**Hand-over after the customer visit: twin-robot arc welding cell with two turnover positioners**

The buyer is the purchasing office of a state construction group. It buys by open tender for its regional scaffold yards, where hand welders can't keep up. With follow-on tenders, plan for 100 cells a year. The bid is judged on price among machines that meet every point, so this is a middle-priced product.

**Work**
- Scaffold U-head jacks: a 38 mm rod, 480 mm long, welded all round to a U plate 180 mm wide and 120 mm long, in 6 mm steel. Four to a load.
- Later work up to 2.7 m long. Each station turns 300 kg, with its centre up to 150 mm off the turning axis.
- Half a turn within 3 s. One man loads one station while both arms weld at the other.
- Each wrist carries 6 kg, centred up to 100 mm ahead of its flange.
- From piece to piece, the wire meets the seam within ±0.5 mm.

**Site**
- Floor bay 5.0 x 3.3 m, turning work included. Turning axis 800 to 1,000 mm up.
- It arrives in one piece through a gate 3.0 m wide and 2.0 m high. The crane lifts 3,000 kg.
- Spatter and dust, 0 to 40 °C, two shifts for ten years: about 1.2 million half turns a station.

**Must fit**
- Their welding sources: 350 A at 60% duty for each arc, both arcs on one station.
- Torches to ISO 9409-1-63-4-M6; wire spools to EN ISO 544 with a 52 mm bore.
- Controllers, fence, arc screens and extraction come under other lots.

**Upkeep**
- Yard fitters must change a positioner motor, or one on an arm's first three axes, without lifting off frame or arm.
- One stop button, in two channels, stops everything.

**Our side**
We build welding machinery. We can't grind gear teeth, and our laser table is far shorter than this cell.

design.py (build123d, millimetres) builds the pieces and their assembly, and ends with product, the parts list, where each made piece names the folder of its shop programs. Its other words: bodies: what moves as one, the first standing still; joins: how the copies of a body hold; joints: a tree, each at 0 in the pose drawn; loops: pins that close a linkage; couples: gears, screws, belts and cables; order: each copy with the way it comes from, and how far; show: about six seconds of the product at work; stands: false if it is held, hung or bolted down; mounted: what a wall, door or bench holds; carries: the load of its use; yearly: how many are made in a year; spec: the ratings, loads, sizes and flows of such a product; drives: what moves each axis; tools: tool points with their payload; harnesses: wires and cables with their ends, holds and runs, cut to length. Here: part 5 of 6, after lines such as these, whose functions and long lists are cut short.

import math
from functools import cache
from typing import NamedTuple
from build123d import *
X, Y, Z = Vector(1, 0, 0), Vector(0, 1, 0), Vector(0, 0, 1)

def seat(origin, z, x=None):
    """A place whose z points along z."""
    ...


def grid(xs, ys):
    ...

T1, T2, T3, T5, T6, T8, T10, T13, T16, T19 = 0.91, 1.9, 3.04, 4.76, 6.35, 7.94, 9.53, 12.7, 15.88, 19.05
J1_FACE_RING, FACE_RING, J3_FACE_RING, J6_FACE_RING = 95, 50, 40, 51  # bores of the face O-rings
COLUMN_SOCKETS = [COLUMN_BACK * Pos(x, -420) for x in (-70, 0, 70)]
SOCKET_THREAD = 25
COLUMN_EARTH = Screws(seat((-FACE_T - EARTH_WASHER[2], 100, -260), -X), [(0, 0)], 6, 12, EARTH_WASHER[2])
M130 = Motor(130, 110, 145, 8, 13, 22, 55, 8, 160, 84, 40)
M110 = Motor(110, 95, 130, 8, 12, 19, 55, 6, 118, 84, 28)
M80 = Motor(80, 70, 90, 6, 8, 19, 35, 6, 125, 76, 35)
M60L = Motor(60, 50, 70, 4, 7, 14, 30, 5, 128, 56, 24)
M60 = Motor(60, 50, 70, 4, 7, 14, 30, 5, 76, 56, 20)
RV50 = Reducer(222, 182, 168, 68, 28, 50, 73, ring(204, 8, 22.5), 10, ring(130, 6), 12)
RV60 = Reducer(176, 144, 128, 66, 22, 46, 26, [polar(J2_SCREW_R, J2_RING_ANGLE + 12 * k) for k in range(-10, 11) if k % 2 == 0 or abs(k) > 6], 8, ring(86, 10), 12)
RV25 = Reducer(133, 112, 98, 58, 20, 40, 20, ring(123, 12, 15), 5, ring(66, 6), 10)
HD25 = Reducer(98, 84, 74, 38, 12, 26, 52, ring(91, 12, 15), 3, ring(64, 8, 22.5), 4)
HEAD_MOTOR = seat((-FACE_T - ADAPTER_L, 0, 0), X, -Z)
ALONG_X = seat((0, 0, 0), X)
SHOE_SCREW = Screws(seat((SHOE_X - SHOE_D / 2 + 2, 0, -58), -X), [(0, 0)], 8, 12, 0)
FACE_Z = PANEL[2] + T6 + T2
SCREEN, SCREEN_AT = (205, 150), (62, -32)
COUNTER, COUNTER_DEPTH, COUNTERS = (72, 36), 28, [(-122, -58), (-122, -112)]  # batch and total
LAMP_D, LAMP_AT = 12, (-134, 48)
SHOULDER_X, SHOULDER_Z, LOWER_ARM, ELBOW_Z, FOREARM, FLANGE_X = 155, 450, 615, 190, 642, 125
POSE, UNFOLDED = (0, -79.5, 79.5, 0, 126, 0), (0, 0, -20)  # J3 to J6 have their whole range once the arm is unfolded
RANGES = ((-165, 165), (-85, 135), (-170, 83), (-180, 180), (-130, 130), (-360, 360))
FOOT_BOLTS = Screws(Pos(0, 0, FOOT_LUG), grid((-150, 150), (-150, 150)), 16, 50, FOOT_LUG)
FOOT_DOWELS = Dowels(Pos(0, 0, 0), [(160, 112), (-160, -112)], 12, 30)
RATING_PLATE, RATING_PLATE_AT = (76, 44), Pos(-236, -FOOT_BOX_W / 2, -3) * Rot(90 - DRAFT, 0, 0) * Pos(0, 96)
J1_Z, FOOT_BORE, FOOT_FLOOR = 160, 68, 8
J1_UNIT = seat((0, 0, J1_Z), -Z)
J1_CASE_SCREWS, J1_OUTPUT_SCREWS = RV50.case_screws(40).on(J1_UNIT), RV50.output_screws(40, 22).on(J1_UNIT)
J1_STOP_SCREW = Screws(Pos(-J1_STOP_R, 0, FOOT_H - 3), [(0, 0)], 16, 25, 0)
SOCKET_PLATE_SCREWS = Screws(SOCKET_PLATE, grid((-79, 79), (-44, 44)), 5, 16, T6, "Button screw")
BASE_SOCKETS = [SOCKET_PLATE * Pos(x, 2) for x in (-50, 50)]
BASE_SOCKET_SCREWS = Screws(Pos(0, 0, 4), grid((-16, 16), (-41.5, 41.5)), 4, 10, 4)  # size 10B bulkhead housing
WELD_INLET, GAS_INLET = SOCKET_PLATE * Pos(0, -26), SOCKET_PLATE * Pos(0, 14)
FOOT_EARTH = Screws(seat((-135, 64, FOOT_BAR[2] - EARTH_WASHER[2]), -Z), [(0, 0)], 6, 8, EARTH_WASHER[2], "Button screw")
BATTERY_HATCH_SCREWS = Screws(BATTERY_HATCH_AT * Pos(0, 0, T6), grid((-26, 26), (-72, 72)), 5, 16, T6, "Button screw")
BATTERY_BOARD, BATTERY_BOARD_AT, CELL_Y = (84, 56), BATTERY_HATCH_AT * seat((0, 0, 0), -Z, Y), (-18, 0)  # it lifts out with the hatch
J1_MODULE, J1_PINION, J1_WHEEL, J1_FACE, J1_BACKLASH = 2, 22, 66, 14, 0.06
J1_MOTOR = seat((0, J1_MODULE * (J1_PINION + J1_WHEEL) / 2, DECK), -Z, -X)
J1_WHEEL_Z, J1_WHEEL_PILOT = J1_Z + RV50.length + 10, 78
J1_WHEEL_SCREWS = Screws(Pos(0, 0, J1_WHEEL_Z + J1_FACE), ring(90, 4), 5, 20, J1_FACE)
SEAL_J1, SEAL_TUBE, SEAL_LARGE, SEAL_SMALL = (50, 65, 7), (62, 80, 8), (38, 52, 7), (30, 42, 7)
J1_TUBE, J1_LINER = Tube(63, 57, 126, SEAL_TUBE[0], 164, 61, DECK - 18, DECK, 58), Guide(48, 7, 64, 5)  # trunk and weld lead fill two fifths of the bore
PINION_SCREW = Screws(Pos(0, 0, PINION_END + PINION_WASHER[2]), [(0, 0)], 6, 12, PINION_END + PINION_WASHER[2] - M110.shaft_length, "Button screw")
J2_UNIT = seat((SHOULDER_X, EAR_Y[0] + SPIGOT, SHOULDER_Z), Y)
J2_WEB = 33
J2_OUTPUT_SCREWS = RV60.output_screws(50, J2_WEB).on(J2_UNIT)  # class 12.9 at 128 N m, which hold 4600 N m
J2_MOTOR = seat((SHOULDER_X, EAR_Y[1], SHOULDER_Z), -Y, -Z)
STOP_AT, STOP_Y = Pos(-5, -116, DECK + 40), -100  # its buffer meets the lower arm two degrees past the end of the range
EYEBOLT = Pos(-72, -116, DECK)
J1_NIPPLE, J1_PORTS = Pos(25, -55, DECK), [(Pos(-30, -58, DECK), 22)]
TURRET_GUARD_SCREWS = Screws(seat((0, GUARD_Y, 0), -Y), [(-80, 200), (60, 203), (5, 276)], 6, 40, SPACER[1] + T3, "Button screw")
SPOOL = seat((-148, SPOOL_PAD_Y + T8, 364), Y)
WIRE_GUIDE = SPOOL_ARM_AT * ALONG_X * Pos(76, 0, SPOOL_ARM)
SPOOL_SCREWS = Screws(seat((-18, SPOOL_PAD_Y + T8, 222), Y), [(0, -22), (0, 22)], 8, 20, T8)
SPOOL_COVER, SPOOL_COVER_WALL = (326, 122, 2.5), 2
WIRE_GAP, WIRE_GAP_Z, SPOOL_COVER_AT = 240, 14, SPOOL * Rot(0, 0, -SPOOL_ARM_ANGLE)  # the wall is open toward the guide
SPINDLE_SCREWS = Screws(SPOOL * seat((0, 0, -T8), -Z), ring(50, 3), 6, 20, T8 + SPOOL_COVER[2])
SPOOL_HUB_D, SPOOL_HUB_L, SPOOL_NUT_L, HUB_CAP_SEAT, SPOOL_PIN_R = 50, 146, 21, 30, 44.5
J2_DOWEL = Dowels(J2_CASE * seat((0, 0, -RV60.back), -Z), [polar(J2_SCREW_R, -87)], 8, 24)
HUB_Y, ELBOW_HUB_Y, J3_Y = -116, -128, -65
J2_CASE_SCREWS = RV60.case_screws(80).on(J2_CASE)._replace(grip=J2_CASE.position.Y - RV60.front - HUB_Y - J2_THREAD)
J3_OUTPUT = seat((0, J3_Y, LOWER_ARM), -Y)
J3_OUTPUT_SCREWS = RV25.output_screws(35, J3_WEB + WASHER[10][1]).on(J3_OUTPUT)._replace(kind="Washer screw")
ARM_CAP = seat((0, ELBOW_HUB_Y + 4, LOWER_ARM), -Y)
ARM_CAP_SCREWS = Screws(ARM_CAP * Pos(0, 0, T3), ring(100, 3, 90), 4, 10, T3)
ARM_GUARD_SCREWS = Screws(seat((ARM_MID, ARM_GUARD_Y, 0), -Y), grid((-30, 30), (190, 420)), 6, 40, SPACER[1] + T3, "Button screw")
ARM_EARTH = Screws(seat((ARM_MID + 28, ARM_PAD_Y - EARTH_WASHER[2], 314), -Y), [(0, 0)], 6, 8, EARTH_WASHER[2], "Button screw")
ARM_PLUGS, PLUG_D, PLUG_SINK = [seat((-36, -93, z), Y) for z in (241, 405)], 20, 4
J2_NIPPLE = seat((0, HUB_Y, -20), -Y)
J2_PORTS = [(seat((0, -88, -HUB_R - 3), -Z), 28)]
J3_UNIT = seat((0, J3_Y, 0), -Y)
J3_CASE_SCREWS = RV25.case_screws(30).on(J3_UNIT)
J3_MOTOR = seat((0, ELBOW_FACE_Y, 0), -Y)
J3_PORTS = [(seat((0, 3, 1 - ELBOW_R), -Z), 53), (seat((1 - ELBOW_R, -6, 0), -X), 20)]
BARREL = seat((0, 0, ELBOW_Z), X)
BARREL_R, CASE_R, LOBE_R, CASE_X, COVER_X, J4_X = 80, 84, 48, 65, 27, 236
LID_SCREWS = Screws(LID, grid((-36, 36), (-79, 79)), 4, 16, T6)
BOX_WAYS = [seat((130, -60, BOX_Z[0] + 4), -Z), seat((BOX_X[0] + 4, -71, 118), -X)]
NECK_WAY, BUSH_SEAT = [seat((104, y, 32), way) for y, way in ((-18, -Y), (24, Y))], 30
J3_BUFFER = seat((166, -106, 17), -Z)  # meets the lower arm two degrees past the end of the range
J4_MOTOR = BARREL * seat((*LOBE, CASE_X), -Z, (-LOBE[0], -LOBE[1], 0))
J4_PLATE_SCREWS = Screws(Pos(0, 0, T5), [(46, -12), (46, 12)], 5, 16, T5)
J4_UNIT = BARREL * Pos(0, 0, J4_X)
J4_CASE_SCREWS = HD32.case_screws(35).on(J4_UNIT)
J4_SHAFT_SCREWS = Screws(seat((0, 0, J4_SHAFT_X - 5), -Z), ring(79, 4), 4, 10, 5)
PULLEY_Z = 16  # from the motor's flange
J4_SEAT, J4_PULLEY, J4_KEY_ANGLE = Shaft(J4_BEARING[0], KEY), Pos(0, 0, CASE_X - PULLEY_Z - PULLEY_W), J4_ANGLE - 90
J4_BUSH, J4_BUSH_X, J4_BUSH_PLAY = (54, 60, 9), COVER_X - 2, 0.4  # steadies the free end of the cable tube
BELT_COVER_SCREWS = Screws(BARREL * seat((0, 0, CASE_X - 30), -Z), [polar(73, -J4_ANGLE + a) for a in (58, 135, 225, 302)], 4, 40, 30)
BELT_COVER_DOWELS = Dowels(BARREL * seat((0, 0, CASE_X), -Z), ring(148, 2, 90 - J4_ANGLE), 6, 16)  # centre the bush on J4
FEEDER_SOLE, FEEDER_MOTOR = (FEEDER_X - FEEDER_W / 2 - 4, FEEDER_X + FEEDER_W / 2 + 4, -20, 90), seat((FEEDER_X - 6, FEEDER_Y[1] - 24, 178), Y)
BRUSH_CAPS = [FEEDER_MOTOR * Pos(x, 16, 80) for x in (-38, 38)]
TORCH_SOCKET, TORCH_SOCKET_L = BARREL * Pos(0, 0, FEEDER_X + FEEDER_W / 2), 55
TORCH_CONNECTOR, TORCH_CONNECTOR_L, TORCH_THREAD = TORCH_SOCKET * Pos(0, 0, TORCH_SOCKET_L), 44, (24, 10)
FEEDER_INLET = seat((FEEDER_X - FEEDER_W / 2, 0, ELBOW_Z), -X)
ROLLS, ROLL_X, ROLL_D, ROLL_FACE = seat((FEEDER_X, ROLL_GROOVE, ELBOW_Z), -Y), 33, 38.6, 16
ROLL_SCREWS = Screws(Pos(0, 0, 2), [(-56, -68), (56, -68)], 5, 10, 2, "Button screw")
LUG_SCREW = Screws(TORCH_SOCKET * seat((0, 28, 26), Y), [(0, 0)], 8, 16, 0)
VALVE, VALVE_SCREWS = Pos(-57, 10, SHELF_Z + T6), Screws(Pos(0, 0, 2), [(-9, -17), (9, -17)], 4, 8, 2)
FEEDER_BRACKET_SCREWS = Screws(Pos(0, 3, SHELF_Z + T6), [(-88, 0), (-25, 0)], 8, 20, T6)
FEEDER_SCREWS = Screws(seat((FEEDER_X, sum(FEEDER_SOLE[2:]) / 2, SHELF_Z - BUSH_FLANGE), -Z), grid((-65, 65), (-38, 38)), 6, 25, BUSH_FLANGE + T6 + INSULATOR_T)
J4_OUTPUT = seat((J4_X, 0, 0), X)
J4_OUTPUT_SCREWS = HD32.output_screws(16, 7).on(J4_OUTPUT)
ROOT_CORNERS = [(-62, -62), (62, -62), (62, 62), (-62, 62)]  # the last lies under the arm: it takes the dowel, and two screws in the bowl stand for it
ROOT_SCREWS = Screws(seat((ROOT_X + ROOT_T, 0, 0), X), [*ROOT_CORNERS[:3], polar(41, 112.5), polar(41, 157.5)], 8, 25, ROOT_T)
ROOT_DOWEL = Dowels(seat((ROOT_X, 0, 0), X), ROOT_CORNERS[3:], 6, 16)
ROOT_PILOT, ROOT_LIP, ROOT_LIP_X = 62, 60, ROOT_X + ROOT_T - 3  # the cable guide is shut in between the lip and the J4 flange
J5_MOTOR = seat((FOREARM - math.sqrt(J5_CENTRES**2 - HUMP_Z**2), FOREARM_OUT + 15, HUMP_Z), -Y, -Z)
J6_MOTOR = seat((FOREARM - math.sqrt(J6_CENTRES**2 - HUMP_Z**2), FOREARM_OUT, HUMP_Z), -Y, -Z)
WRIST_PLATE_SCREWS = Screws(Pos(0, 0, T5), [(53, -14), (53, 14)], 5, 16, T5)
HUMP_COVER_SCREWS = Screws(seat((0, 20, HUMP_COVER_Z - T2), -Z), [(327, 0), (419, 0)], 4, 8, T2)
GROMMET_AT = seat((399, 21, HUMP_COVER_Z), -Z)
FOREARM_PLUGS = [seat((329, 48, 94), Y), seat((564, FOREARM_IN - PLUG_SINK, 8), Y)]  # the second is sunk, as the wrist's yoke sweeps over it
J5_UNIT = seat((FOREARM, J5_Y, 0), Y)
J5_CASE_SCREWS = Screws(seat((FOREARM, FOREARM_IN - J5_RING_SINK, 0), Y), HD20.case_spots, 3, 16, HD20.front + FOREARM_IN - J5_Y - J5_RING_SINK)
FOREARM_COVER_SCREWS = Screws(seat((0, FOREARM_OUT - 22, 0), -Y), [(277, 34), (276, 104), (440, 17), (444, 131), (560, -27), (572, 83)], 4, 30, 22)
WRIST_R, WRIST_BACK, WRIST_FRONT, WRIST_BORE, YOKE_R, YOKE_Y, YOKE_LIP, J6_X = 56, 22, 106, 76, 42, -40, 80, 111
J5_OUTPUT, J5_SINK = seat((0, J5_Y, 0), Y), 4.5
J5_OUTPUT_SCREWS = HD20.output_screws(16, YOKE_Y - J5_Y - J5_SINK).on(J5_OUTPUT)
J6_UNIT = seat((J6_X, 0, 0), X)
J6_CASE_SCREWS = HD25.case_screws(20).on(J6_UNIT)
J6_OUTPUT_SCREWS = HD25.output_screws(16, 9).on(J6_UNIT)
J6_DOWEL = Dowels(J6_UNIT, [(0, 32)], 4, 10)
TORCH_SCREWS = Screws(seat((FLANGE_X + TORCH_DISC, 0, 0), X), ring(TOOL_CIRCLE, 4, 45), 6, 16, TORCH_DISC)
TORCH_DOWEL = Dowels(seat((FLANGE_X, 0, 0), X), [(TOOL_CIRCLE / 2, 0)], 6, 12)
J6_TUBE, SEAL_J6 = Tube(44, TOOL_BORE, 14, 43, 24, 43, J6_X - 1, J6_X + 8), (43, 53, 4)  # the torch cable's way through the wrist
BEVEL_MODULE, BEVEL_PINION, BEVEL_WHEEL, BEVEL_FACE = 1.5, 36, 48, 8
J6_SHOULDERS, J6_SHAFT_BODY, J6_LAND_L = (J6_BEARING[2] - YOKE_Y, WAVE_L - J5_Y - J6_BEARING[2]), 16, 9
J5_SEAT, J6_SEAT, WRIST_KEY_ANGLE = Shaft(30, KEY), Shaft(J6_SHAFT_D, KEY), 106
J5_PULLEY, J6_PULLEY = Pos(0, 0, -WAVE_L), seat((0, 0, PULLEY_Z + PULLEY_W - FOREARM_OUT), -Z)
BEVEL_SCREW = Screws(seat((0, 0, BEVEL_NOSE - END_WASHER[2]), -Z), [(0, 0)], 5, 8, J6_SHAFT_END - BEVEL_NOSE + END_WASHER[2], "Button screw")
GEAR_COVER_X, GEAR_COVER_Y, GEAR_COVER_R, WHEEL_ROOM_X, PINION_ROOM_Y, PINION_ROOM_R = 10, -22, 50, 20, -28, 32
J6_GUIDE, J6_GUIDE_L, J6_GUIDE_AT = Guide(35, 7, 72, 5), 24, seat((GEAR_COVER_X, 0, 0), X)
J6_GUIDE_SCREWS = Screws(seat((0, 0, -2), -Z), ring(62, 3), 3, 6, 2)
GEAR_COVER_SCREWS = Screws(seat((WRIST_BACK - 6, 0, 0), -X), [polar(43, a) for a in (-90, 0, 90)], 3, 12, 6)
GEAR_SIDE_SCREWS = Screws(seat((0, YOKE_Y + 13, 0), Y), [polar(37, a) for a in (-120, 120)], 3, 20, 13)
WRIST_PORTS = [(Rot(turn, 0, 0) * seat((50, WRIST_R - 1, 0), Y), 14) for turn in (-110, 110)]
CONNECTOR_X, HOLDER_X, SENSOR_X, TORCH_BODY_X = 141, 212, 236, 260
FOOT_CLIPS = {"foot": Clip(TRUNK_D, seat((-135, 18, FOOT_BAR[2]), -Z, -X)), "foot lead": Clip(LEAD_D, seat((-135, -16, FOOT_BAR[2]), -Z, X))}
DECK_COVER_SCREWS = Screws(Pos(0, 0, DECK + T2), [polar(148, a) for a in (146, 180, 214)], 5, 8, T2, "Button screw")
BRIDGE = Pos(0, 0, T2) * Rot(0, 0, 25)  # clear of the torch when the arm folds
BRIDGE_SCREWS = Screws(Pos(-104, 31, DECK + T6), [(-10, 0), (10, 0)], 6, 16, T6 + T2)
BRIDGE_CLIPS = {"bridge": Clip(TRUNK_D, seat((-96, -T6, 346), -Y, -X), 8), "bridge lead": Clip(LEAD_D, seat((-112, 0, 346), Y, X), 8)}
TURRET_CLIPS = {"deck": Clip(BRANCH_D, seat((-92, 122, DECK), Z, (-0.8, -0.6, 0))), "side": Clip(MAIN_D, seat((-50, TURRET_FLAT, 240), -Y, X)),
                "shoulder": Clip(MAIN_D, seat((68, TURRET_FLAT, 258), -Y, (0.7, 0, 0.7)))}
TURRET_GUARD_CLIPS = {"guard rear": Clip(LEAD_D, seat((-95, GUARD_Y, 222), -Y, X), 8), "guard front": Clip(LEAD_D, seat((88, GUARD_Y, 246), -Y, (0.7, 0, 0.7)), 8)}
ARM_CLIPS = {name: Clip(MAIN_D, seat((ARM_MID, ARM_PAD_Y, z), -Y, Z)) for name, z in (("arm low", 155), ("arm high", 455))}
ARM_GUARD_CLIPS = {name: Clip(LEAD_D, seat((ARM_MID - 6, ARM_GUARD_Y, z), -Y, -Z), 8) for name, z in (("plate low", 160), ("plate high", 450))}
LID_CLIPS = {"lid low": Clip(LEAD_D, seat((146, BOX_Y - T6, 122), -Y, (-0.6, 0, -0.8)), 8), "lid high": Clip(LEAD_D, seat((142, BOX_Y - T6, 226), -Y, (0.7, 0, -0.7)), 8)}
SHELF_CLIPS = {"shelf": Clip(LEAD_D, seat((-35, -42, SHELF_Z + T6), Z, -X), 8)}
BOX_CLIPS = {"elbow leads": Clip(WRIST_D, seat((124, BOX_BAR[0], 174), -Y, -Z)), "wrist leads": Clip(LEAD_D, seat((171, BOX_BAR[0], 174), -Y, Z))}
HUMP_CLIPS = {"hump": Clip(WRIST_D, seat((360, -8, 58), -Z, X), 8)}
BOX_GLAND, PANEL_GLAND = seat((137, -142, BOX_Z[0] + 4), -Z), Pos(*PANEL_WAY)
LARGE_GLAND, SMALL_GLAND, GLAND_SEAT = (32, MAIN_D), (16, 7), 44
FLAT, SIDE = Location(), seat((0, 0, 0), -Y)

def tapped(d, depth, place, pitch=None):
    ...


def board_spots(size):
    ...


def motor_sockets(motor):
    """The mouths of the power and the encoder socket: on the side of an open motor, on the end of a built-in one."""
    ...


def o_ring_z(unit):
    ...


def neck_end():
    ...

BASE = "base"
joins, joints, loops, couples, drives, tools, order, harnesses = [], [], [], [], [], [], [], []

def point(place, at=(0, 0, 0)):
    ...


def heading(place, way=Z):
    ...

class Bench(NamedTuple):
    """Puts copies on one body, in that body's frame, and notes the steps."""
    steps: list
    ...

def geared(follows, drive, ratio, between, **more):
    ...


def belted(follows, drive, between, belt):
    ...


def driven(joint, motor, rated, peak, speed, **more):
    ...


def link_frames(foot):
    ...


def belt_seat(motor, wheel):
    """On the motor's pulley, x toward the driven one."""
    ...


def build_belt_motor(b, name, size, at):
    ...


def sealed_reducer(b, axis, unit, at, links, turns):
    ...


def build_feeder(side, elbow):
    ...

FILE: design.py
def build_robot(side, origin, pedestal):
    steps, frames = [], link_frames(origin)
    links = [BASE, *(f"{side} {link}" for link in ("turret", "lower arm", "elbow", "forearm", "wrist", "torch"))]
    foot, turret, arm, elbow, forearm, wrist, torch = [Bench(steps, *pair) for pair in zip(links, frames)]
    axis, rotor, wave = ({k: f"{side} J{k}{word}" for k in range(1, 7)} for word in ("", " rotor", " input"))
    motors, holds, j6_shaft = {}, {}, f"{side} J6 shaft"
    hinges = (Pos(0, 0, J1_Z), J2_UNIT, seat((0, J3_Y, LOWER_ARM), Y), J4_UNIT, J5_UNIT, J6_UNIT)
    for k, (b, at) in enumerate(zip((foot, turret, arm, elbow, forearm, wrist), hinges)):
        b.hinge(axis[k + 1], links[k + 1], at, range=[end - POSE[k] for end in RANGES[k]],
                **({"after": {axis[j + 1]: UNFOLDED[j] - POSE[j] for j in (1, 2) if j < k}} if k > 1 else {}))

    # J1: the case turns with the turret, the carrier stands on the foot
    casting = turret.fit("Turret")
    tube = turret.fit("J1 cable tube", way=-Z, travel=170, press=[casting])
    w, (_, carrier, sleeve) = sealed_reducer(turret, "J1", RV50, J1_UNIT, {"reducer case": turret.body, "reducer carrier": BASE, "input gear": wave[1]}, (0, POSE[0], 0))
    wheel = w.fit("J1 centre gear", Pos(0, 0, J1_WHEEL_Z) * Rot(0, 0, 90), body=wave[1])
    w._replace(body=wave[1]).screw(J1_WHEEL_SCREWS)
    turret.bring(f"{side} J1 reducer", w, -Z, 130)
    turret.screw(J1_CASE_SCREWS)
    w = foot.aside()
    w.fit("Oil seal 62", Pos(0, 0, J1_Z - SEAL_TUBE[2]), press=[sole := w.fit("Foot")])
    w.fit("Rating plate", RATING_PLATE_AT, travel=10, glue=[sole])
    w.fit(f"Face O ring {J1_FACE_RING}", J1_UNIT, -Z, 10)
    w.fit("J1 stop ring", J1_STOP_SCREW.place, travel=20, press=w.screw(J1_STOP_SCREW))
    foot.bring(f"{side} foot", w, -Z, 40)
    foot.screw(J1_OUTPUT_SCREWS)
    for z, way in ((J1_TUBE.start, Z), (J1_TUBE.end, -Z)):  # a threaded rod draws both liners in together, so the tube's own seat takes no load
        turret.fit("J1 liner", seat((0, 0, z), way), -Z, 90, press=[tube], snap=[tube])
    holds |= foot.clips(FOOT_CLIPS)
    earth = foot.screw(FOOT_EARTH, washer="Earth washer")
    turret.fit("Oil seal 50", J1_MOTOR * Pos(0, 0, 11), -Z, press=[casting])
    w = turret.aside()
    motors[1] = w.motor("1.5 kW", J1_MOTOR, rotor[1])
    pinion = w.fit("J1 pinion", J1_MOTOR, Z, 60, rotor[1])
    w._replace(body=rotor[1]).screw(PINION_SCREW.on(J1_MOTOR), washer="Pinion washer")
    turret.bring(f"{axis[1]} motor", w, Z, 80)
    turret.screw(M110.screws(25).on(J1_MOTOR))
    turret.hinge(wave[1], wave[1], Pos(0, 0, J1_WHEEL_Z))
    geared(wave[1], axis[1], -32.54, [sleeve, carrier], unit=True)
    geared(rotor[1], wave[1], J1_WHEEL / J1_PINION, [pinion, wheel])
    turret.fit("Buffer", STOP_AT)
    turret.fit("Eyebolt", EYEBOLT)
    turret.fit("Grease nipple", J1_NIPPLE)
    turret.plugs(J1_PORTS)
    turret.fit("Deck cover")
    turret.screw(DECK_COVER_SCREWS)
    turret.fit("Harness bridge", BRIDGE)
    turret.screw(BRIDGE_SCREWS.on(BRIDGE))
    holds |= turret.clips(TURRET_CLIPS) | turret.at(BRIDGE).clips(BRIDGE_CLIPS)

    # J2: the carrier stands on the turret's ear, the case turns with the lower arm
    turret.fit("Oil seal 38", J2_UNIT * seat((0, 0, J2_WEB), -Z), -Z, 60, press=[casting])
    turret.fit(f"Face O ring {FACE_RING}", J2_UNIT, -Z, 10)
    w = turret.aside()
    case, _ = w.unit({"J2 reducer case": arm.body, "J2 reducer carrier": turret.body}, J2_UNIT, turns=(POSE[1], 0))
    w.fit("J2 O ring", J2_UNIT * Pos(0, 0, o_ring_z(RV60)), -Z, 20, arm.body)
    a = arm.aside()
    a.fit("Lower arm")
    for at in ARM_PLUGS:
        a.fit("Core plug", at)
    a.fit("Grease nipple", J2_NIPPLE)
    a.plugs(J2_PORTS)
    arm._replace(steps=w.steps).dowels(J2_DOWEL, case)
    a.bring(f"{side} J2 reducer", w, Y, 40)
    a.screw(J2_CASE_SCREWS)
    arm.bring(arm.body, a, -Y, 90)
    turret.screw(J2_OUTPUT_SCREWS)
    motors[2], gear = turret.geared_motor(axis[2], "2 kW", M130, J2_MOTOR, rotor[2], "J2 input gear", J2_UNIT)
    turret.screw(M130.screws(25).on(J2_MOTOR))
    geared(rotor[2], axis[2], 101.17, [gear, case], unit=True)

    # J3 and the inside of J4
    e = elbow.aside()
    casting = e.fit("Elbow")
    e.fit("Buffer", J3_BUFFER)
    e.plugs(J3_PORTS)
    for at in BOX_WAYS + NECK_WAY:
        e.fit("Cable bush", at, travel=12)
    holds |= {"box": e.gland(LARGE_GLAND, BOX_GLAND)} | e.via((0, -90, 0)).clips(BOX_CLIPS)
    e.fit("Oil seal 30", J3_MOTOR * Pos(0, 0, 12), -Z, press=[casting])
    w, (_, carrier) = sealed_reducer(e, "J3", RV25, J3_UNIT, {"reducer case": elbow.body, "reducer carrier": arm.body}, (0, POSE[2]))
    e.bring(f"{side} J3 reducer", w, -Y, 70)
    e.screw(J3_CASE_SCREWS)
    w = e.aside()
    _, output, generator = w.unit({"J4 reducer case": elbow.body, "J4 reducer output": forearm.body, "J4 wave generator": wave[4]}, J4_UNIT, turns=(0, 0, J4_KEY_ANGLE))
    j4_input = BARREL * Rot(0, 0, J4_KEY_ANGLE)
    shaft = w.fit("J4 shaft", j4_input, -Z, body=wave[4])
    w._replace(body=wave[4]).screw(J4_SHAFT_SCREWS.on(j4_input))
    e.bring(f"{side} J4 reducer", w, X, 180)
    e.screw(J4_CASE_SCREWS)
    inner, outer = e.bearing("6813", BARREL * Pos(0, 0, CASE_X), wave[4], elbow.body, -Z)
    joins.extend([[inner, shaft, "press"], [outer, casting, "press"]])
    e.fit("J4 spacer", BARREL * Pos(0, 0, CASE_X - PULLEY_Z), -Z, body=wave[4])
    e.key(J4_SEAT, j4_input * J4_PULLEY, wave[4])
    e.fit("J4 motor plate", J4_MOTOR)
    e.screw(J4_PLATE_SCREWS.on(J4_MOTOR))
    motors[4], small = build_belt_motor(e, rotor[4], "400 W", J4_MOTOR)
    belt = e.fit("J4 belt", belt_seat(J4_MOTOR, BARREL))
    large = e.pulley("J4 pulley", J4_SEAT.shaft, j4_input * J4_PULLEY, wave[4], -Z)
    elbow.hinge(wave[4], wave[4], J4_UNIT)
    geared(wave[4], axis[4], -50, [generator, output], unit=True)
    belted(rotor[4], wave[4], [small, large], belt)
    e.dowels(BELT_COVER_DOWELS, casting)
    motors[3], gear = e.geared_motor(axis[3], "750 W", M80, J3_MOTOR, rotor[3], "J3 input gear", J3_UNIT)
    e.screw(M80.screws(20).on(J3_MOTOR))
    geared(rotor[3], axis[3], 107.66, [gear, carrier], unit=True)
    arm.fit(f"Face O ring {J3_FACE_RING}", J3_OUTPUT, -Z, 10)
    elbow.bring(elbow.body, e, Y, 180)
    arm.screw(J3_OUTPUT_SCREWS)
    arm.fit("Arm cap", ARM_CAP)
    arm.screw(ARM_CAP_SCREWS)
    w = forearm.aside()
    w.fit("J4 cable tube", ALONG_X, -Z, press=[flange := w.fit("J4 flange", J4_OUTPUT)])
    w.dowels(ROOT_DOWEL, flange)
    forearm.bring(f"{side} J4 flange", w, X, 240)
    forearm.screw(J4_OUTPUT_SCREWS)
    w = elbow.aside()
    w.fit("J4 tube bush", BARREL * Pos(0, 0, J4_BUSH_X), -Z, 12, press=[cover := w.fit("Belt cover")], snap=[cover])
    elbow.bring(f"{side} belt cover", w, -X, 40)
    elbow.screw(BELT_COVER_SCREWS)

    # Forearm, wrist and torch are built on a bench
    f = forearm.aside()
    r, t = wrist._replace(steps=f.steps), torch._replace(steps=f.steps)
    casting = f.fit("Forearm")
    f.fit("J4 cable guide", seat((ROOT_LIP_X, 0, 0), -X), Z, 30, press=[casting])
    for at in FOREARM_PLUGS:
        f.fit("Core plug", at)
    holds |= f.via((0, 120, 0)).clips(HUMP_CLIPS)
    # On the press, the wave generator stands on a tube through the output's bore and takes its bearing; a sleeve then backs the inner ring for the J6 shaft.
    w = f.aside()
    _, output, generator = w.unit({"Wrist reducer case": forearm.body, "Wrist reducer output": wrist.body, "Wrist wave generator": wave[5]}, J5_UNIT,
                                  turns=(0, POSE[4], WRIST_KEY_ANGLE))
    on_press, j6_input = r._replace(steps=w.steps), Rot(0, WRIST_KEY_ANGLE - POSE[4], 0) * SIDE
    inner, outer = on_press.bearing("6801", SIDE * Pos(0, 0, J6_SHOULDERS[1]), j6_shaft, wave[5])
    shaft = on_press.fit("J6 shaft", j6_input, -Z, 100, j6_shaft, press=[inner])
    joins.append([outer, generator, "press"])
    f.bring(f"{side} J5 reducer", w, -Y, 80)
    f.screw(J5_CASE_SCREWS)
    forearm.hinge(wave[5], wave[5], J5_UNIT)
    geared(wave[5], axis[5], -50, [generator, output], unit=True)
    w = r.aside()
    w.fit("Oil seal 15", J5_OUTPUT, -Z, 10, press=[casting := w.fit("Wrist")])
    r.bring(wrist.body, w, Y, 40)
    r.screw(J5_OUTPUT_SCREWS)
    inner, outer = r.bearing("6801", SIDE * Pos(0, 0, -YOKE_Y), j6_shaft, wrist.body, -Z)
    joins.extend([[inner, shaft, "press"], [outer, casting, "press"]])
    pinion = r.via((-60, 0, 0)).fit("Bevel pinion", j6_input, -Z, 10, j6_shaft)
    r._replace(body=j6_shaft).screw(BEVEL_SCREW.on(SIDE), washer="End washer")
    w = r.aside()
    _, output, generator = w.unit({"J6 reducer case": wrist.body, "J6 reducer output": torch.body, "J6 wave generator": wave[6]}, J6_UNIT)
    wheel = w.fit("Bevel wheel", ALONG_X, -Z, body=wave[6], press=[generator])
    w.fit("J6 O ring", J6_UNIT * Pos(0, 0, o_ring_z(HD25)), -Z, 60)
    r.bring(f"{side} J6 reducer", w, X, 80)
    r.screw(J6_CASE_SCREWS)
    w = r.aside()
    w.fit("Oil seal 43", ALONG_X * Pos(0, 0, WHEEL_ROOM_X - SEAL_J6[2]), travel=20, press=[w.fit("Gear cover")])
    r.bring(f"{side} gear cover", w, -X, 90)
    r.screw(GEAR_COVER_SCREWS)
    r.screw(GEAR_SIDE_SCREWS)
    r.plugs(WRIST_PORTS)
    wrist.hinge(wave[6], wave[6], J6_UNIT)
    wrist.hinge(j6_shaft, j6_shaft, SIDE * Pos(0, 0, -YOKE_Y))
    geared(wave[6], axis[6], -30, [generator, output], unit=True)
    geared(j6_shaft, wave[6], -BEVEL_WHEEL / BEVEL_PINION, [pinion, wheel])
    w = t.aside()
    w.fit("J6 cable tube", ALONG_X, -Z, press=[flange := w.fit("Tool flange", J6_UNIT)])
    w.dowels(J6_DOWEL, flange)
    w.dowels(TORCH_DOWEL, flange)
    w.fit(f"Face O ring {J6_FACE_RING}", J6_UNIT, -Z, 100)
    t.bring(f"{side} tool flange", w, X, 120)
    t.screw(J6_OUTPUT_SCREWS)
    r.fit("J6 cable guide", J6_GUIDE_AT, -Z, 90)
    r.screw(J6_GUIDE_SCREWS.on(J6_GUIDE_AT))
    gun = [r.place("Torch plug")] + [t.place(piece) for piece in ("Torch swivel", "Torch insulator", "Torch mount", "Collision sensor", "Torch body", "Torch neck")]
    t.step([*gun, t.place("Gas nozzle", neck_end())], X, 20)
    t.screw(TORCH_SCREWS)
    forearm.bring(forearm.body, f, X, 10)
    for spot in ROOT_CORNERS[:3]:
        forearm.via((0, 2 * spot[0], 0)).screw(ROOT_SCREWS._replace(spots=[spot]))
    forearm.via((0, 140, 0)).screw(ROOT_SCREWS._replace(spots=ROOT_SCREWS.spots[3:]), 75)

    # Wire feeder, guards, harness, wrist motors and spool holder
    elbow.fit("Feeder bracket")
    elbow.screw(FEEDER_BRACKET_SCREWS)
    holds |= elbow.clips(SHELF_CLIPS)
    elbow.fit("Feeder insulator")
    feeder = build_feeder(side, elbow)
    elbow.step([elbow.place("Brush cap", at) for at in BRUSH_CAPS], Y)
    elbow.screw(ROLL_SCREWS.on(ROLLS))
    elbow.screw(FEEDER_SCREWS, washer="Insulating bush")
    valve = elbow.fit("Gas valve", VALVE)
    elbow.screw(VALVE_SCREWS.on(VALVE))
    elbow.fit("Wire guide", FEEDER_INLET, travel=12)
    outlet = elbow.fit("Torch socket", TORCH_SOCKET, travel=34)
    connector = elbow.fit("Torch connector", TORCH_CONNECTOR, travel=14)
    terminal = elbow.screw(LUG_SCREW)[0]
    holds |= arm.clips(ARM_CLIPS)
    earth = earth + arm.screw(ARM_EARTH, washer="Earth washer")
    foot.fit("Socket plate", way=-X)
    foot.screw(SOCKET_PLATE_SCREWS)
    sockets = []
    for piece, at in zip(("Base socket", "Signal socket"), BASE_SOCKETS):
        sockets.append(foot.fit(piece, at))
        foot.screw(BASE_SOCKET_SCREWS.on(at))
    sockets += [foot.fit("Weld socket", WELD_INLET), foot.fit("Gas inlet", GAS_INLET)]
    for b, guard, screws, clips in ((turret, "Turret guard", TURRET_GUARD_SCREWS, TURRET_GUARD_CLIPS), (arm, "Arm guard", ARM_GUARD_SCREWS, ARM_GUARD_CLIPS)):
        b.step([b.place("Guard spacer", screws.place * Pos(*spot, -screws.grip)) for spot in screws.spots], -Y)
        b.fit(guard, way=-Y, travel=100)
        b.screw(screws)
        holds |= b.clips(clips)
    elbow.fit("Junction lid", way=-Y)
    elbow.screw(LID_SCREWS)
    holds |= elbow.clips(LID_CLIPS)
    wheels = {5: J5_UNIT * Rot(0, 0, WRIST_KEY_ANGLE) * J5_PULLEY, 6: Pos(FOREARM, 0) * Rot(0, WRIST_KEY_ANGLE, 0) * SIDE * J6_PULLEY}
    for k, at, keyed, body in ((5, J5_MOTOR, J5_SEAT, wave[5]), (6, J6_MOTOR, J6_SEAT, j6_shaft)):
        w = forearm.aside()
        w.fit("Wrist motor plate", at)
        motors[k], small = build_belt_motor(w, rotor[k], "200 W", at)
        forearm.bring(f"{axis[k]} motor", w, -Y, 130)
        forearm.screw(WRIST_PLATE_SCREWS.on(at))
        forearm.key(keyed, wheels[k], body)
        belt = forearm.fit(f"J{k} belt", belt_seat(at, J5_UNIT))
        belted(rotor[k], body, [small, forearm.pulley(f"J{k} pulley", keyed.shaft, wheels[k], body, -Z)], belt)
    w = forearm.aside()
    cover = w.fit("Hump cover")
    grommet = w.fit("Grommet", GROMMET_AT, travel=10, snap=[cover])
    forearm.bring(f"{side} hump cover", w, -Z, 20)
    forearm.screw(HUMP_COVER_SCREWS)
    holds["grommet"] = {"by": grommet, "at": point(forearm.frame * GROMMET_AT, (0, 0, T2 / 2)), "along": heading(forearm.frame), "after": f"@{side} hump cover"}
    w = foot.aside()
    w.fit("Battery hatch")
    w.step([w.place("Board post", BATTERY_BOARD_AT * Pos(*spot)) for spot in board_spots(BATTERY_BOARD)], -Z, 10)
    battery = w.board("Battery board", BATTERY_BOARD, BATTERY_BOARD_AT)
    foot.via((-120, 0, 0)).bring(f"{side} battery hatch", w, Z, 32)
    foot.screw(BATTERY_HATCH_SCREWS)
    wire_robot(side, frames, motors, holds, sockets, earth, battery, feeder, outlet, valve)
    wire_torch(side, frames, holds, sockets, outlet, terminal, valve, connector, gun[0])
    forearm.fit("Forearm cover", way=-Y)
    forearm.screw(FOREARM_COVER_SCREWS)
    w = turret.aside()
    w.fit("Spool bracket")
    w.fit("Wire guide", WIRE_GUIDE)  # the full spool and the plug-in conduit from here to the feeder are the user's
    w.fit("Spool cover", SPOOL_COVER_AT)
    spindle = SPOOL * Pos(0, 0, SPOOL_COVER[2])
    hub = w.unit({"Spool spindle": turret.body, "Spool hub": f"{side} spool hub"}, spindle, travel=130)
    turret.hinge(f"{side} spool", f"{side} spool hub", spindle, holds_by=hub)
    w.fit("Spool hub cap", spindle * Pos(0, 0, SPOOL_HUB_L), travel=10, body=f"{side} spool hub", press=hub[1:])
    w.fit("Spool nut", spindle * Pos(0, 0, SPOOL_HUB_L - SPOOL_NUT_L), travel=30, body=f"{side} spool hub")
    w.screw(SPINDLE_SCREWS)
    turret.bring(f"{side} spool holder", w, Y, 40)
    turret.screw(SPOOL_SCREWS)

    cell = Bench(order, BASE, origin)
    cell.dowels(FOOT_DOWELS, pedestal)
    cell.bring(f"{side} robot", foot, Z, 60)
    for spot in FOOT_BOLTS.spots:
        cell.via((0, 2 * spot[1], 0)).screw(FOOT_BOLTS._replace(spots=[spot]))
    for k, rating in enumerate(((370, 1100, 175), (600, 1500, 175), (205, 600, 185), (65, 190, 330), (22, 56, 360), (22, 56, 600)), 1):
        driven(axis[k], motors[k], *rating, **({"with": axis[5]} if k == 6 else {}))
    tools.append({"on": flange, "at": point(torch.frame, (FLANGE_X, 0, 0)), "payload_kg": 6})


# ---------------------------------------------------------------- Wiring
# Controllers and welding sources stand in cabinets of their own; all wiring ends at the sockets in the feet and columns.
# Rails: 200 V three-phase from one servo amplifier for each motor (J1 7 A, J2 and positioners 10 A, J3 4.2 A, J4 2.6 A, J5 and J6 1.6 A);
#   24 V 1 A at most from one brake output for each motor; 5 V 0.15 A from each amplifier to its encoder; 3.6 V from the battery board to the arm's encoders;
#   24 V 3.4 A to the feeder, 24 V 0.25 A to the gas valve and 350 A arc current at 60% duty from each welding source; 24 V 1 A to the panel.
# Motors, brakes, feeder and valve: the power socket. Encoders and collision sensor: the signal socket. Positioners: two sockets in each head column.
# No plug fits another socket: those of the foot differ in gender and code pins, those of a column in size and poles. Screens are bonded to the shells.
# Each motor has one torsion cable for power and brake, and a screened one for its encoder and battery.
# Through J1 and J4 the cables lie loose and greased in their braid, so that each takes the twist by itself, over the whole free length.
# Breakers and fuses of these rails are in the cabinets.
# The stop button opens both channels of the controllers' stop chain, which drops the drives' contactors, the brakes and both arcs.

PANEL_INPUTS = ["START A", "HOLD A", "HALT", "START B", "HOLD B", "RESET", "AUTO", "ARC ON"]
STOP_CHAIN = ["STOP1", "STOP1 BACK", "STOP2", "STOP2 BACK"]
PANEL_PINS = {"J1": ["+24V", "0V", "RS485A", "RS485B", "COUNT"], "J2": PANEL_INPUTS + STOP_CHAIN, "J3": ["V24", *PANEL_INPUTS], "J4": STOP_CHAIN,
              "J5": ["V24", "0V", "RS485A", "RS485B", "COUNT", "0V"]}
PHASES = (("U", "red"), ("V", "white"), ("W", "black"), ("PE", "green-yellow"))
BRAKE = (("brake+", "yellow"), ("brake-", "blue"))
ARC_AMPS = 270  # 350 A at 60% duty
ENCODER = (("5V", "red"), ("0V", "black"), ("data+", "blue"), ("data-", "violet"))
BATTERY = (("BAT+", "orange"), ("BAT-", "grey"))

# The pairs in the junction box: harness, kind and x. No two are alike; the encoders' screens pass on the last two poles
BOX_PLUGS = {"elbow motors": ("elbow", "Micro-Fit 2x6", 120), "elbow encoders": ("elbow", "DF11 2x7", 131), "gas union": ("wrist", "fitting", 142),
             "wrist encoders": ("wrist", "DF11 2x8", 153), "wrist motors": ("wrist", "Nano-Fit 2x6", 164), "feeder supply": ("wrist", "Micro-Fit 2x2", 175)}
BOX_PLUGS_AT = (-154, 196)
BOX_TAILS = dict(zip(BOX_PLUGS, ((105, 130), (110, 135), (115, 140), (110, 135), (110, 130), (115, 130))))  # free lengths before and behind each pair


def end(on, by, place, angled=None, **more):
    """An end whose way out is the z of place."""
    if angled:
        more |= {"exit": angled, "row": list(Vector(heading(place)).cross(Vector(angled)))}
    return {"on": on, "by": by, "at": point(place), "out": heading(place), "row": heading(place, X), **more}


def run(frame, *via, cover=None):
    stops = [point(frame, stop) if isinstance(stop, tuple) else stop for stop in via]
    return {"via": stops, "cover": cover} if cover else stops


def fork(frame, at, along):
    return {"at": point(frame, at), "along": heading(frame, along)}


def insert_end(socket, place):
    pins = {str(k): point(place, (*spot, 0)) for k, spot in enumerate(grid(range(-10, 11, 4), range(-21, 22, 7)), 1)}
    return end(socket, "ferrule", place, pins=pins, keyed="by gender and code pins")


def wire_robot(side, frames, motors, holds, sockets, earth, battery, feeder, outlet, valve):
    """Three harnesses, each finished and tested on a board, meet at plug pairs in the elbow's junction box."""
    foot, turret, arm, elbow, forearm, *_ = frames
    looms = {name: {"name": f"{side} {name}", "after": sockets[-1], "ends": {}, "wires": [], "cables": []} for name in ("arm", "elbow", "wrist")}
    main, short, far = looms.values()
    for name, (loom, plug, x) in BOX_PLUGS.items():
        for here, there, way in ((main, looms[loom], -Z), (looms[loom], main, Z)):
            at = elbow * seat((x, *BOX_PLUGS_AT), way, Y)
            here["ends"][name] = {"by": plug, "at": point(at), "out": heading(at), "row": heading(elbow, Y), "body": f"{side} elbow", "mates": f"{there['name']}.{name}"}
    main["ends"] |= {name: insert_end(socket, foot * at * seat((0, 0, -16), -Z)) for name, socket, at in zip(("power", "signal"), sockets, BASE_SOCKETS)}
    main["ends"] |= {"battery": {"board": battery, "ref": "J1"},
                     "earth": end(earth[0], "ring M6", foot * seat(FOOT_EARTH.place.position, -X, -Z)),
                     "arm earth": end(earth[1], "ring M6", arm * seat(ARM_EARTH.place.position, -Z, -Y)),
                     "gas in": end(sockets[3], "fitting", foot * GAS_INLET * seat((0, 0, -10), -Z))}
    far["ends"] |= {"feeder": end(feeder, "spade 4.8", elbow * FEEDER_MOTOR * Pos(0, 48, 67), pitch=12),
                    "coil": end(valve, "spade 4.8", elbow * VALVE * seat((-14, 0, 46), -X), pitch=10),
                    "valve": end(valve, "fitting", elbow * VALVE * seat((-22, 0, 16), -X)),
                    "sensor": end(outlet, "M8 3", elbow * TORCH_SOCKET * seat((0, -15, 30), -Y))}

    def legs(start, finish, pair):
        """The harnesses that a lead runs in, each with its two ends."""
        return [(main, start, pair), (looms[BOX_PLUGS[pair][0]], pair, finish)] if pair else [(main, start, finish)]

    def cable(kind, start, finish, pair, skips, cores, **more):
        """Cores are (net, colour, amps). They take the pins that follow skips at start, finish and pair."""
        skip = dict(zip((start, finish, pair), skips))
        for loom, a, b in legs(start, finish, pair):
            loom["cables"].append({"kind": f"{kind} PTFE robot cable", "from": a, "to": b, **more,
                                   "cores": [[net, str(skip[a] + pin), str(skip[b] + pin), *rest] for pin, (net, *rest) in enumerate(cores, 1)]})

    main["wires"] += [["PE", "power.41", "earth.1", "1.5 mm2 PTFE green-yellow"], ["PE", "power.42", "arm earth.1", "0.75 mm2 PTFE green-yellow"]]
    for loom, a, b in legs("gas in", "valve", "gas union"):
        loom["cables"].append({"kind": "black PU hose 6x4", "d": 6, "from": a, "to": b})
    # Each axis: motor, its place, its plugs, the phases' mm2, the power cable's diameter and its current
    axes = ((M110, turret * J1_MOTOR, "M23 6", "M17 7", 1, 6.4, 7), (M130, turret * J2_MOTOR, "M23 6", "M17 7", 1.5, 7, 10), (M80, elbow * J3_MOTOR, "M17 6", "M12 8", 0.75, 5.8, 4.2),
            (M60L, elbow * J4_MOTOR, "M12 power 6", "M12 8", 0.5, 5.3, 2.6), (M60, forearm * J5_MOTOR, "Micro-Fit 2x3", "JST PH 6", 0.34, 5, 1.6),
            (M60, forearm * J6_MOTOR, "Micro-Fit 2x3", "JST PH 6", 0.34, 5, 1.6))
    exits = {1: heading(turret, Y), 2: heading(turret, -X), 3: heading(elbow, -Y)}
    for k, (motor, at, *plugs, mm2, d, amps) in enumerate(axes, 1):
        name = list(looms)[(k - 1) // 2]
        power, signal = (None, None) if name == "arm" else (f"{name} motors", f"{name} encoders")
        skips = 6 * (k - 1), 0, 6 * ((k - 1) % 2)
        for kind, plug, socket in zip("ME", plugs, motor_sockets(motor)):
            looms[name]["ends"][f"{kind}{k}"] = end(motors[k][0], plug, at * socket, exits.get(k), keyed="by a numbered sleeve")
        phases = [(net, colour, 0) if net == "PE" else (f"J{k} {net}", colour, amps) for net, colour in PHASES]
        cable(f"4x{mm2}+2x0.34", "power", f"M{k}", power, skips, phases + [(f"J{k} {net}", colour, 0.8 if k < 3 else 0.4) for net, colour in BRAKE], d=d)
        cable("6x0.14 screened", "signal", f"E{k}", signal, skips, [(f"J{k} {net}", colour, 0.15) for net, colour in ENCODER] + [(*core, 0) for core in BATTERY])
        main["wires"] += [[net, f"battery.{2 * k - 2 + pin}", f"signal.{6 * k - 2 + pin}", f"AWG26 PTFE {colour}"] for pin, (net, colour) in enumerate(BATTERY, 1)]  # in twin ferrules
    for net, socket, to, pair, skips, mm2, amps in (("feed", "power", "feeder", "feeder supply", (36, 0, 0), 0.75, 3.4), ("gas", "power", "coil", "feeder supply", (38, 0, 2), 0.34, 0.25),
                                                    ("crash", "signal", "sensor", "wrist encoders", (36, 0, 12), 0.25, 0.02)):
        cable(f"2x{mm2}", socket, to, pair, skips, [(net + "+", "brown", amps), (net + "-", "black", amps)])

    main["holds"] = {name: holds[name] for name in ("foot", "bridge", *TURRET_CLIPS, *ARM_CLIPS, "box")} | {"J2 fork": fork(turret, (50, 175, 312), X)}
    main["runs"] = [
        ["power", 140, "earth"], ["arm low", 160, "arm earth"],
        ["power", 155, "foot"], run(foot, "signal", 172, (-220, -22, 64), "foot"), ["gas in", 165, "foot"],
        run(foot, "battery", 240, (-215, 20, 70), (-170, -10, 75), (-175, -50, 70), "signal", cover="sleeve"),
        # J1: the trunk winds in a slack loop round the foot, and twists in the tube
        run(foot, "foot", 850, (-70, 34, 22), (-10, 90, 22), (60, 112, 22), (118, 66, 24), (104, 4, 32), (46, -8, 56), (10, -2, 112), (6, -8, 200), (-4, -10, 285), (-27, -26, 335),
            "bridge", cover="braid"),
        run(turret, "bridge", 310, (-145, -58, 325), (-172, 15, 308), (-140, 88, 305), "deck", 155, (-30, 156, 304), "J2 fork", cover="sleeve"),
        run(turret, "deck", 160, (-72, 148, 335), (-110, 140, 380), "M1", cover="sleeve"), run(turret, "deck", 205, (-58, 152, 340), (-90, 145, 410), "E1", cover="sleeve"),
        run(turret, "J2 fork", 100, "M2", cover="sleeve"), run(turret, "J2 fork", 135, "E2", cover="sleeve"),
        # J2 and J3: loops beside the lower arm
        run(turret, "bridge", 255, (-135, -95, 332), (-142, -128, 278), (-100, -146, 242), "side", cover="braid"),
        run(turret, "side", 125, "shoulder", 425, (160, -150, 370), (130, -160, 445), (60, -175, 432), "arm low", 301, "arm high", cover="grey sleeve"),
        run(arm, "arm high", 450, (-50, -174, 570), (5, -164, 634), (50, -146, 520), "box", cover="grey sleeve"),
        *[["box", before, pair] for pair, (before, _) in BOX_TAILS.items()],
    ]
    for name, loom in (("elbow", short), ("wrist", far)):
        clip = f"{name} leads"
        loom["holds"] = {clip: holds[clip]}
        loom["runs"] = [run(elbow, pair, BOX_TAILS[pair][1], ((x + BOX_CLIPS[clip].place.position.X) / 2, -124, 236), clip) for pair, (owner, _, x) in BOX_PLUGS.items() if owner == name]
    short["holds"]["neck fork"] = fork(elbow, (106, 50, 28), Y)
    short["runs"] += [
        run(elbow, "elbow leads", 260, (126, -80, 138), (130, -60, 98), (124, -58, 60), (104, -28, 32), (104, 0, 32), "neck fork", cover="sleeve"),
        run(elbow, "neck fork", 85, "M3", cover="sleeve"), run(elbow, "neck fork", 150, (122, 110, 12), "E3", cover="sleeve"),
        run(elbow, "neck fork", 105, (108, 90, 60), "M4", cover="sleeve"), run(elbow, "neck fork", 115, (108, 90, 60), "E4", cover="sleeve"),
    ]
    far["holds"] |= {name: holds[name] for name in ("shelf", "hump", "grommet")}
    far["runs"] += [
        run(elbow, "wrist leads", 265, (162, -88, 136), (135, -76, 120), (104, -71, 118), (40, -52, 95), "shelf", cover="sleeve"),
        run(elbow, "shelf", 335, (-105, -15, 92), (-116, 80, 100), (-185, 138, 122), "feeder", cover="sleeve"),
        run(elbow, "shelf", 125, (-100, -20, 110), "coil", cover="sleeve"), run(elbow, "shelf", 125, (-95, -20, 100), "sensor", cover="sleeve"),
        run(elbow, "shelf", 140, (-112, -18, 92), "valve"),
        # J4: the leads come up beside the torch socket, and follow the torch cable through the tube
        run(elbow, "shelf", 630, (-95, -44, 108), (-112, -40, 155), (-70, -28, 196), (15, -14, 200), (140, -12, 201), (255, -11, 201), (305, -10, 214), "hump", cover="braid"),
        run(forearm, "hump", 100, "grommet", cover="sleeve"),
        *[run(forearm, "grommet", length, plug, cover="sleeve") for plug, length in (("M5", 56), ("E5", 56), ("M6", 120), ("E6", 108))],
    ]
    harnesses.extend(looms.values())


def wire_torch(side, frames, holds, sockets, outlet, terminal, valve, connector, swivel):
    foot, turret, arm, elbow, forearm, wrist, torch = frames
    harnesses.append({
        "name": f"{side} weld lead", "after": holds["lid high"]["by"],
        "ends": {"inlet": end(sockets[2], "screw", foot * WELD_INLET * seat((0, 0, -8), -Z)), "lug": end(terminal, "ring M8", elbow * seat(LUG_SCREW.place.position, -Y, Z))},
        "holds": {name: holds[name] for name in ("foot lead", "bridge lead", *TURRET_GUARD_CLIPS, *ARM_GUARD_CLIPS, *LID_CLIPS)},
        "runs": [run(foot, "inlet", 155, "foot lead", 850, (-60, -12, 20), (10, -24, 16), (50, -80, 16), (10, -132, 20), (-54, -112, 34), (-50, -48, 62), (-12, -4, 116), (-8, 9, 200),
                     (0, 12, 285), (-27, -1, 345), "bridge lead", cover="sleeve"),
                 run(turret, "bridge lead", 310, (-172, -85, 335), (-192, -132, 275), (-150, -172, 226), "guard rear", 191, "guard front", cover="sleeve"),
                 run(turret, "guard front", 410, (172, -182, 350), (135, -195, 432), (60, -206, 422), "plate low", 291, "plate high", cover="sleeve"),
                 run(arm, "plate high", 460, (-55, -208, 575), (10, -204, 630), (80, -184, 555), "lid low", 113, "lid high", cover="sleeve"),
                 run(elbow, "lid high", 550, (104, -187, 256), (84, -172, 262), (87, -130, 262), (86, -88, 264), (55, -67, 264), (12, -70, 240), (-14, -72, 185), (-35, -70, 140), (-80, -70, 110),
                     (-122, -70, 145), (-112, -55, 205), "lug", cover="sleeve") | {"dressed": True}],
        "wires": [["arc", "inlet.1", "lug.1", "16 mm2 silicone black", ARC_AMPS / 3]] * 3})
    harnesses.append({
        "name": f"{side} gas", "after": sockets[-1],
        "ends": {"valve": end(valve, "fitting", elbow * VALVE * seat((0, 18, 16), Y)), "socket": end(outlet, "fitting", elbow * TORCH_SOCKET * seat((15, 0, 26), X))},
        "runs": [run(elbow, "valve", 165, (-82, 72, 142), "socket")],
        "cables": [{"kind": "black PU hose 6x4", "d": 6, "from": "valve", "to": "socket"}]})
    harnesses.append({
        "name": f"{side} torch", "after": sockets[-1],
        "ends": {"socket": end(connector, "mould", elbow * TORCH_CONNECTOR * Pos(0, 0, TORCH_CONNECTOR_L)), "swivel": end(swivel, "mould", torch * seat((CONNECTOR_X, 0, 0), -X))},
        "runs": [run(forearm, "socket", 880, (24, 4, -3), (140, 4, -3), (250, 4, -3), (386, 6, 14), (520, 2, 54), (610, 0, 56), *[point(wrist, (x, 0, 0)) for x in (-20, 80)], "swivel",
                     cover="sleeve")],
        "wires": [[net, f"socket.{pin}", f"swivel.{pin}", *(("10 mm2 silicone black", ARC_AMPS / 6) if net == "arc" else ("0.25 mm2 PTFE black", 0.02))]
                  for pin, net in enumerate(["arc"] * 6 + ["crash+", "crash-"], 1)],
        "cables": [{"kind": kind, "d": 6, "from": "socket", "to": "swivel"} for kind in ("black gas hose 6x4", "black wire liner hose 6x2")]})


def wire_station(side, head, motor, sockets, earth):
    inside = [at * seat((0, 0, -8), -Z) for at in COLUMN_SOCKETS]
    power = [[net if net == "PE" else f"{side} {net}", str(pin), str(pin), colour, (10, 10, 10, 0, 0.8, 0.8)[pin - 1]] for pin, (net, colour) in enumerate(PHASES + BRAKE, 1)]
    signal = [[f"{side} {net}", str(pin), str(pin), colour, 0.15] for pin, (net, colour) in enumerate(ENCODER + BATTERY, 1)]
    ends = [{"socket": end(sockets[k], "solder", head * inside[k], pitch=3.5), "plug": end(motor, plug, head * HEAD_MOTOR * motor_sockets(M130)[k])}
            for k, plug in enumerate(("M23 6", "M17 7"))]
    harnesses.append({"name": f"{side} motor", "after": sockets[-1], "ends": ends[0] | {"earth": end(earth, "ring M6", head * seat(COLUMN_EARTH.place.position, -Z, -X))},
                      "cables": [{"kind": "6x1.5 screened cable", "from": "socket", "to": "plug", "cores": power}], "wires": [["PE", "socket.4", "earth.1", "1.5 mm2 green-yellow"]],
                      "runs": [run(head, "plug", 350, (-205, 45, -330), "socket"), run(head, "earth", 390, (-70, 100, -410), "socket")]})
    harnesses.append({"name": f"{side} encoder", "after": sockets[-1], "ends": ends[1], "runs": [run(head, "plug", 350, (-240, 0, -330), "socket")],
                      "cables": [{"kind": "6x0.14 screened cable", "from": "socket", "to": "plug", "cores": signal}]})


def wire_return(name, tail, turn, at, terminal, holds, socket):
    """The arc current comes from the work through fixture, frame, bracket, shaft and ring, and leaves by the shoe.

    Fixtures and strips are bare oiled steel; the bolted faces of frame, bracket and shaft are masked when these are coated."""
    harnesses.append({"name": name, "after": socket, "wires": [["work", "shoe.1", "socket.1", "95 mm2 silicone black", ARC_AMPS]], "holds": holds,
                      "ends": {"shoe": end(terminal, "ring M8", tail * seat((turn * SHOE_SCREW.place).position, -Z, -X), mm2=95),  # tubular lug 95-8
                               "socket": end(socket, "screw", tail * at * seat((0, 0, -8), -Z))},
                      "runs": [run(tail, "shoe", 225, "clip", 380, "socket")]})


def wire_panel(panel, column, devices, board, gland, socket):
    nets = [(ref, pin, net) for ref in ("J1", "J2") for pin, net in enumerate(PANEL_PINS[ref], 1)]
    harnesses.append({"name": "panel feed", "after": board, "holds": {"gland": gland},
                      "ends": {"socket": end(socket, "solder", column * COLUMN_SOCKETS[2] * seat((0, 0, -8), -Z), pitch=1.4),
                               **{ref: {"board": board, "ref": ref, "fitted_in_place": True} for ref in ("J1", "J2")}},
                      "wires": [[net, f"socket.{k}", f"{ref}.{pin}", "AWG24 " + {"+24V": "red", "0V": "black"}.get(net, "blue"), 0.4] for k, (ref, pin, net) in enumerate(nets, 1)],
                      "runs": [run(column, "socket", 800, (-190, -50, -380), (-140, 110, -150), (-150, 110, 70), "gland", cover="twisted"),
                               run(panel, "gland", 175, (-35, -50, 55), "J1", cover="twisted"), run(panel, "gland", 210, (-60, -55, 58), "J2", cover="twisted")]})
    *buttons, lamp, counter, total, screen = devices
    stop = buttons.pop(3)
    ends = {ref: {"board": board, "ref": ref} for ref in ("J3", "J4", "J5")}
    ends |= {copy: end(copy, "screw", panel * seat((x, y - 8, FACE_Z - 34), -Y), pitch=3.4) for copy, (x, y) in devices.items()}
    ends |= {copy: end(copy, "screw", panel * seat((x + 2 - COUNTER[0] / 2, y, FACE_Z - 22), -X), pitch=5) for copy, (x, y) in zip((counter, total), COUNTERS)}
    ends[lamp] = end(lamp, "solder", panel * seat((*LAMP_AT, FACE_Z - 26), -Z), pitch=5)
    ends[screen] = end(screen, "pluggable 3.81 4", panel * seat((SCREEN_AT[0] - 20, SCREEN_AT[1] + 45, FACE_Z - 34), -Z))
    buttons.sort(key=lambda copy: devices[copy][::-1])
    wires = [["V24", a, f"{b}.1", "AWG24 red", 0.03] for a, b in zip(["J3.1", *[f"{copy}.1" for copy in buttons]], [*buttons, lamp])]
    wires += [[net, f"{a}.{pin}", f"{b}.{pin}", "AWG24 white", 0.03] for net, a, b, pin in (("COUNT", counter, total, 1), ("0V", counter, total, 2), ("0V", total, lamp, 2))]
    wires += [[net, f"J3.{pin}", f"{copy}.2", "AWG24 blue", 0.01] for pin, (net, copy) in enumerate(zip(PANEL_INPUTS, buttons[2:] + buttons[:2]), 2)]
    wires += [[net, f"J4.{pin}", f"{stop}.{pin}", "AWG22 yellow", 0.1] for pin, net in enumerate(STOP_CHAIN, 1)]
    wires += [[net, f"J5.{pin}", f"{screen}.{pin}" if pin < 5 else f"{counter}.{pin - 4}", "AWG24 white", 0.3] for pin, net in enumerate(PANEL_PINS["J5"], 1)]
    rows = {f"row {k}": x for k, x in enumerate((-125, -40, 40, 120), 1)}
    holds = {"loom": fork(panel, (-125, -2, 44), Y), **{name: fork(panel, (x, 60, 50), X) for name, x in rows.items()}}
    runs = [[name, length, "loom"] for name, length in (("J3", 90), ("J4", 75), ("J5", 90), (counter, 95), (total, 145), (lamp, 75), (buttons[0], 85), (buttons[1], 85))]
    runs += [run(panel, "loom", 80, "row 1", 88, "row 2", 83, "row 3", 83, "row 4", cover="ties"), run(panel, "row 3", 95, screen, cover="twisted")]
    runs += [[min(rows, key=lambda name: abs(rows[name] - devices[copy][0])), 75, copy] for copy in (*buttons[2:], stop)]
    harnesses.append({"name": "panel face", "after": board, "ends": ends, "holds": holds, "runs": runs, "wires": wires})


# ---------------------------------------------------------------- Pieces

RED, ORANGE, BLACK, GREY, WHITE = "#d9301f paint", "#ff7d24 paint", "#141416 paint", "#3b3d40 paint", "#e4e7ea paint"
S235, DC01, C45, A356, AL6061 = "mild steel S235", "steel DC01", "steel C45", "aluminium A356", "aluminium 6061-T6"

MADE = [
    (S235, RED, ["Side rail", "Cross beam", "Deck plate", "Deck end plate", "Column pad", "Pedestal foot", "Pedestal tube", "Pedestal top", "Column foot", "Column wall",
                 "Column roof", "Panel roof", "Column back", "Head plate", "Tail plate", "Middle spine", "Pedestal spine", "Outer spine", "Lifting eye"]),
    (DC01, RED, ["Column hatch"]),
    (S235, BLACK, ["Drop bracket", "Bracket shelf", "Harness bridge"]),
    ("structural steel S355", BLACK, ["Spool bracket"]),
    ("aluminium 5052-H32", BLACK, ["Socket plate", "Battery hatch", "Junction lid"]),
    ("aluminium 5052-H32", ORANGE, ["Hump cover"]),
    ("aluminium 5052-H32", "aluminium", ["Rating plate"]),
    (DC01, "zinc steel", ["Column shim"]),
    (S235, GREY, ["Frame rail", "Frame end", "Frame tie", "Frame cap", "Frame lug", "Nut bar"]),
    (S235, "dark grey oiled steel", ["Fixture wall", "Fixture rib", "Rod rest", "Clamp riser", "Small riser"]),
    (S235, "#77766f oiled steel", ["Rail strip", "End strip", "Fixture plate"]),
    (S235, "zinc steel", ["J4 motor plate", "Wrist motor plate", "Feeder bracket"]),
    (S235, ORANGE, ["Arm cap"]),
    (DC01, WHITE, ["Panel tray", "Panel end", "Panel rim"]),
    (DC01, BLACK, ["Panel face", "Deck cover", "Turret guard", "Arm guard"]),
    (C45, "blackened steel", ["Head hub", "Tail housing", "Tail shaft", "J1 cable tube", "J4 cable tube", "J6 cable tube", "J4 shaft", "J6 shaft"]),
    ("case-hardening steel 16MnCr5", "steel", ["J1 pinion", "J1 centre gear"]),
    ("stainless steel 303", "stainless steel", ["Tool flange"]),
    ("copper", "copper", ["Return ring"]),
    ("brass C360", "brass", ["Return shoe"]),
    ("phenolic laminate", "#6b4423 plastic", ["Shoe holder"]),
    ("phenolic laminate", "#c4ccd2 plastic", ["Feeder insulator"]),
    ("acetal (POM)", "black plastic", ["J1 liner", "J4 tube bush", "J4 cable guide"]),
    ("acetal (POM)", "#ff7d24 plastic", ["J6 cable guide"]),
    ("spring steel", "steel", ["Shoe spring"]),
    ("cast iron", BLACK, ["Foot"]),
    ("ductile iron", ORANGE, ["Turret"]),
    (A356, ORANGE, ["Lower arm", "Elbow", "Belt cover", "Forearm", "Forearm cover", "Wrist", "Gear cover"]),
    (AL6061, ORANGE, ["J4 flange"]),
    (AL6061, "aluminium", ["Motor adapter", "Guard spacer", "J4 spacer", "Motor pulley", "J4 pulley", "J5 pulley", "J6 pulley"]),
    ("PC", "clear", ["Spool cover"]),
    ("FR4", "green plastic", ["Panel board", "Battery board"]),
]
pieces = {name: {"folder": name.lower().replace(" ", "_"), "material": material, "finish": finish} for material, finish, names in MADE for name in names}
pieces["Socket plate"]["threads"] = tapped(SOCKET_THREAD, T6, WELD_INLET, 1.5) + tapped(12, T6, GAS_INLET, 1)
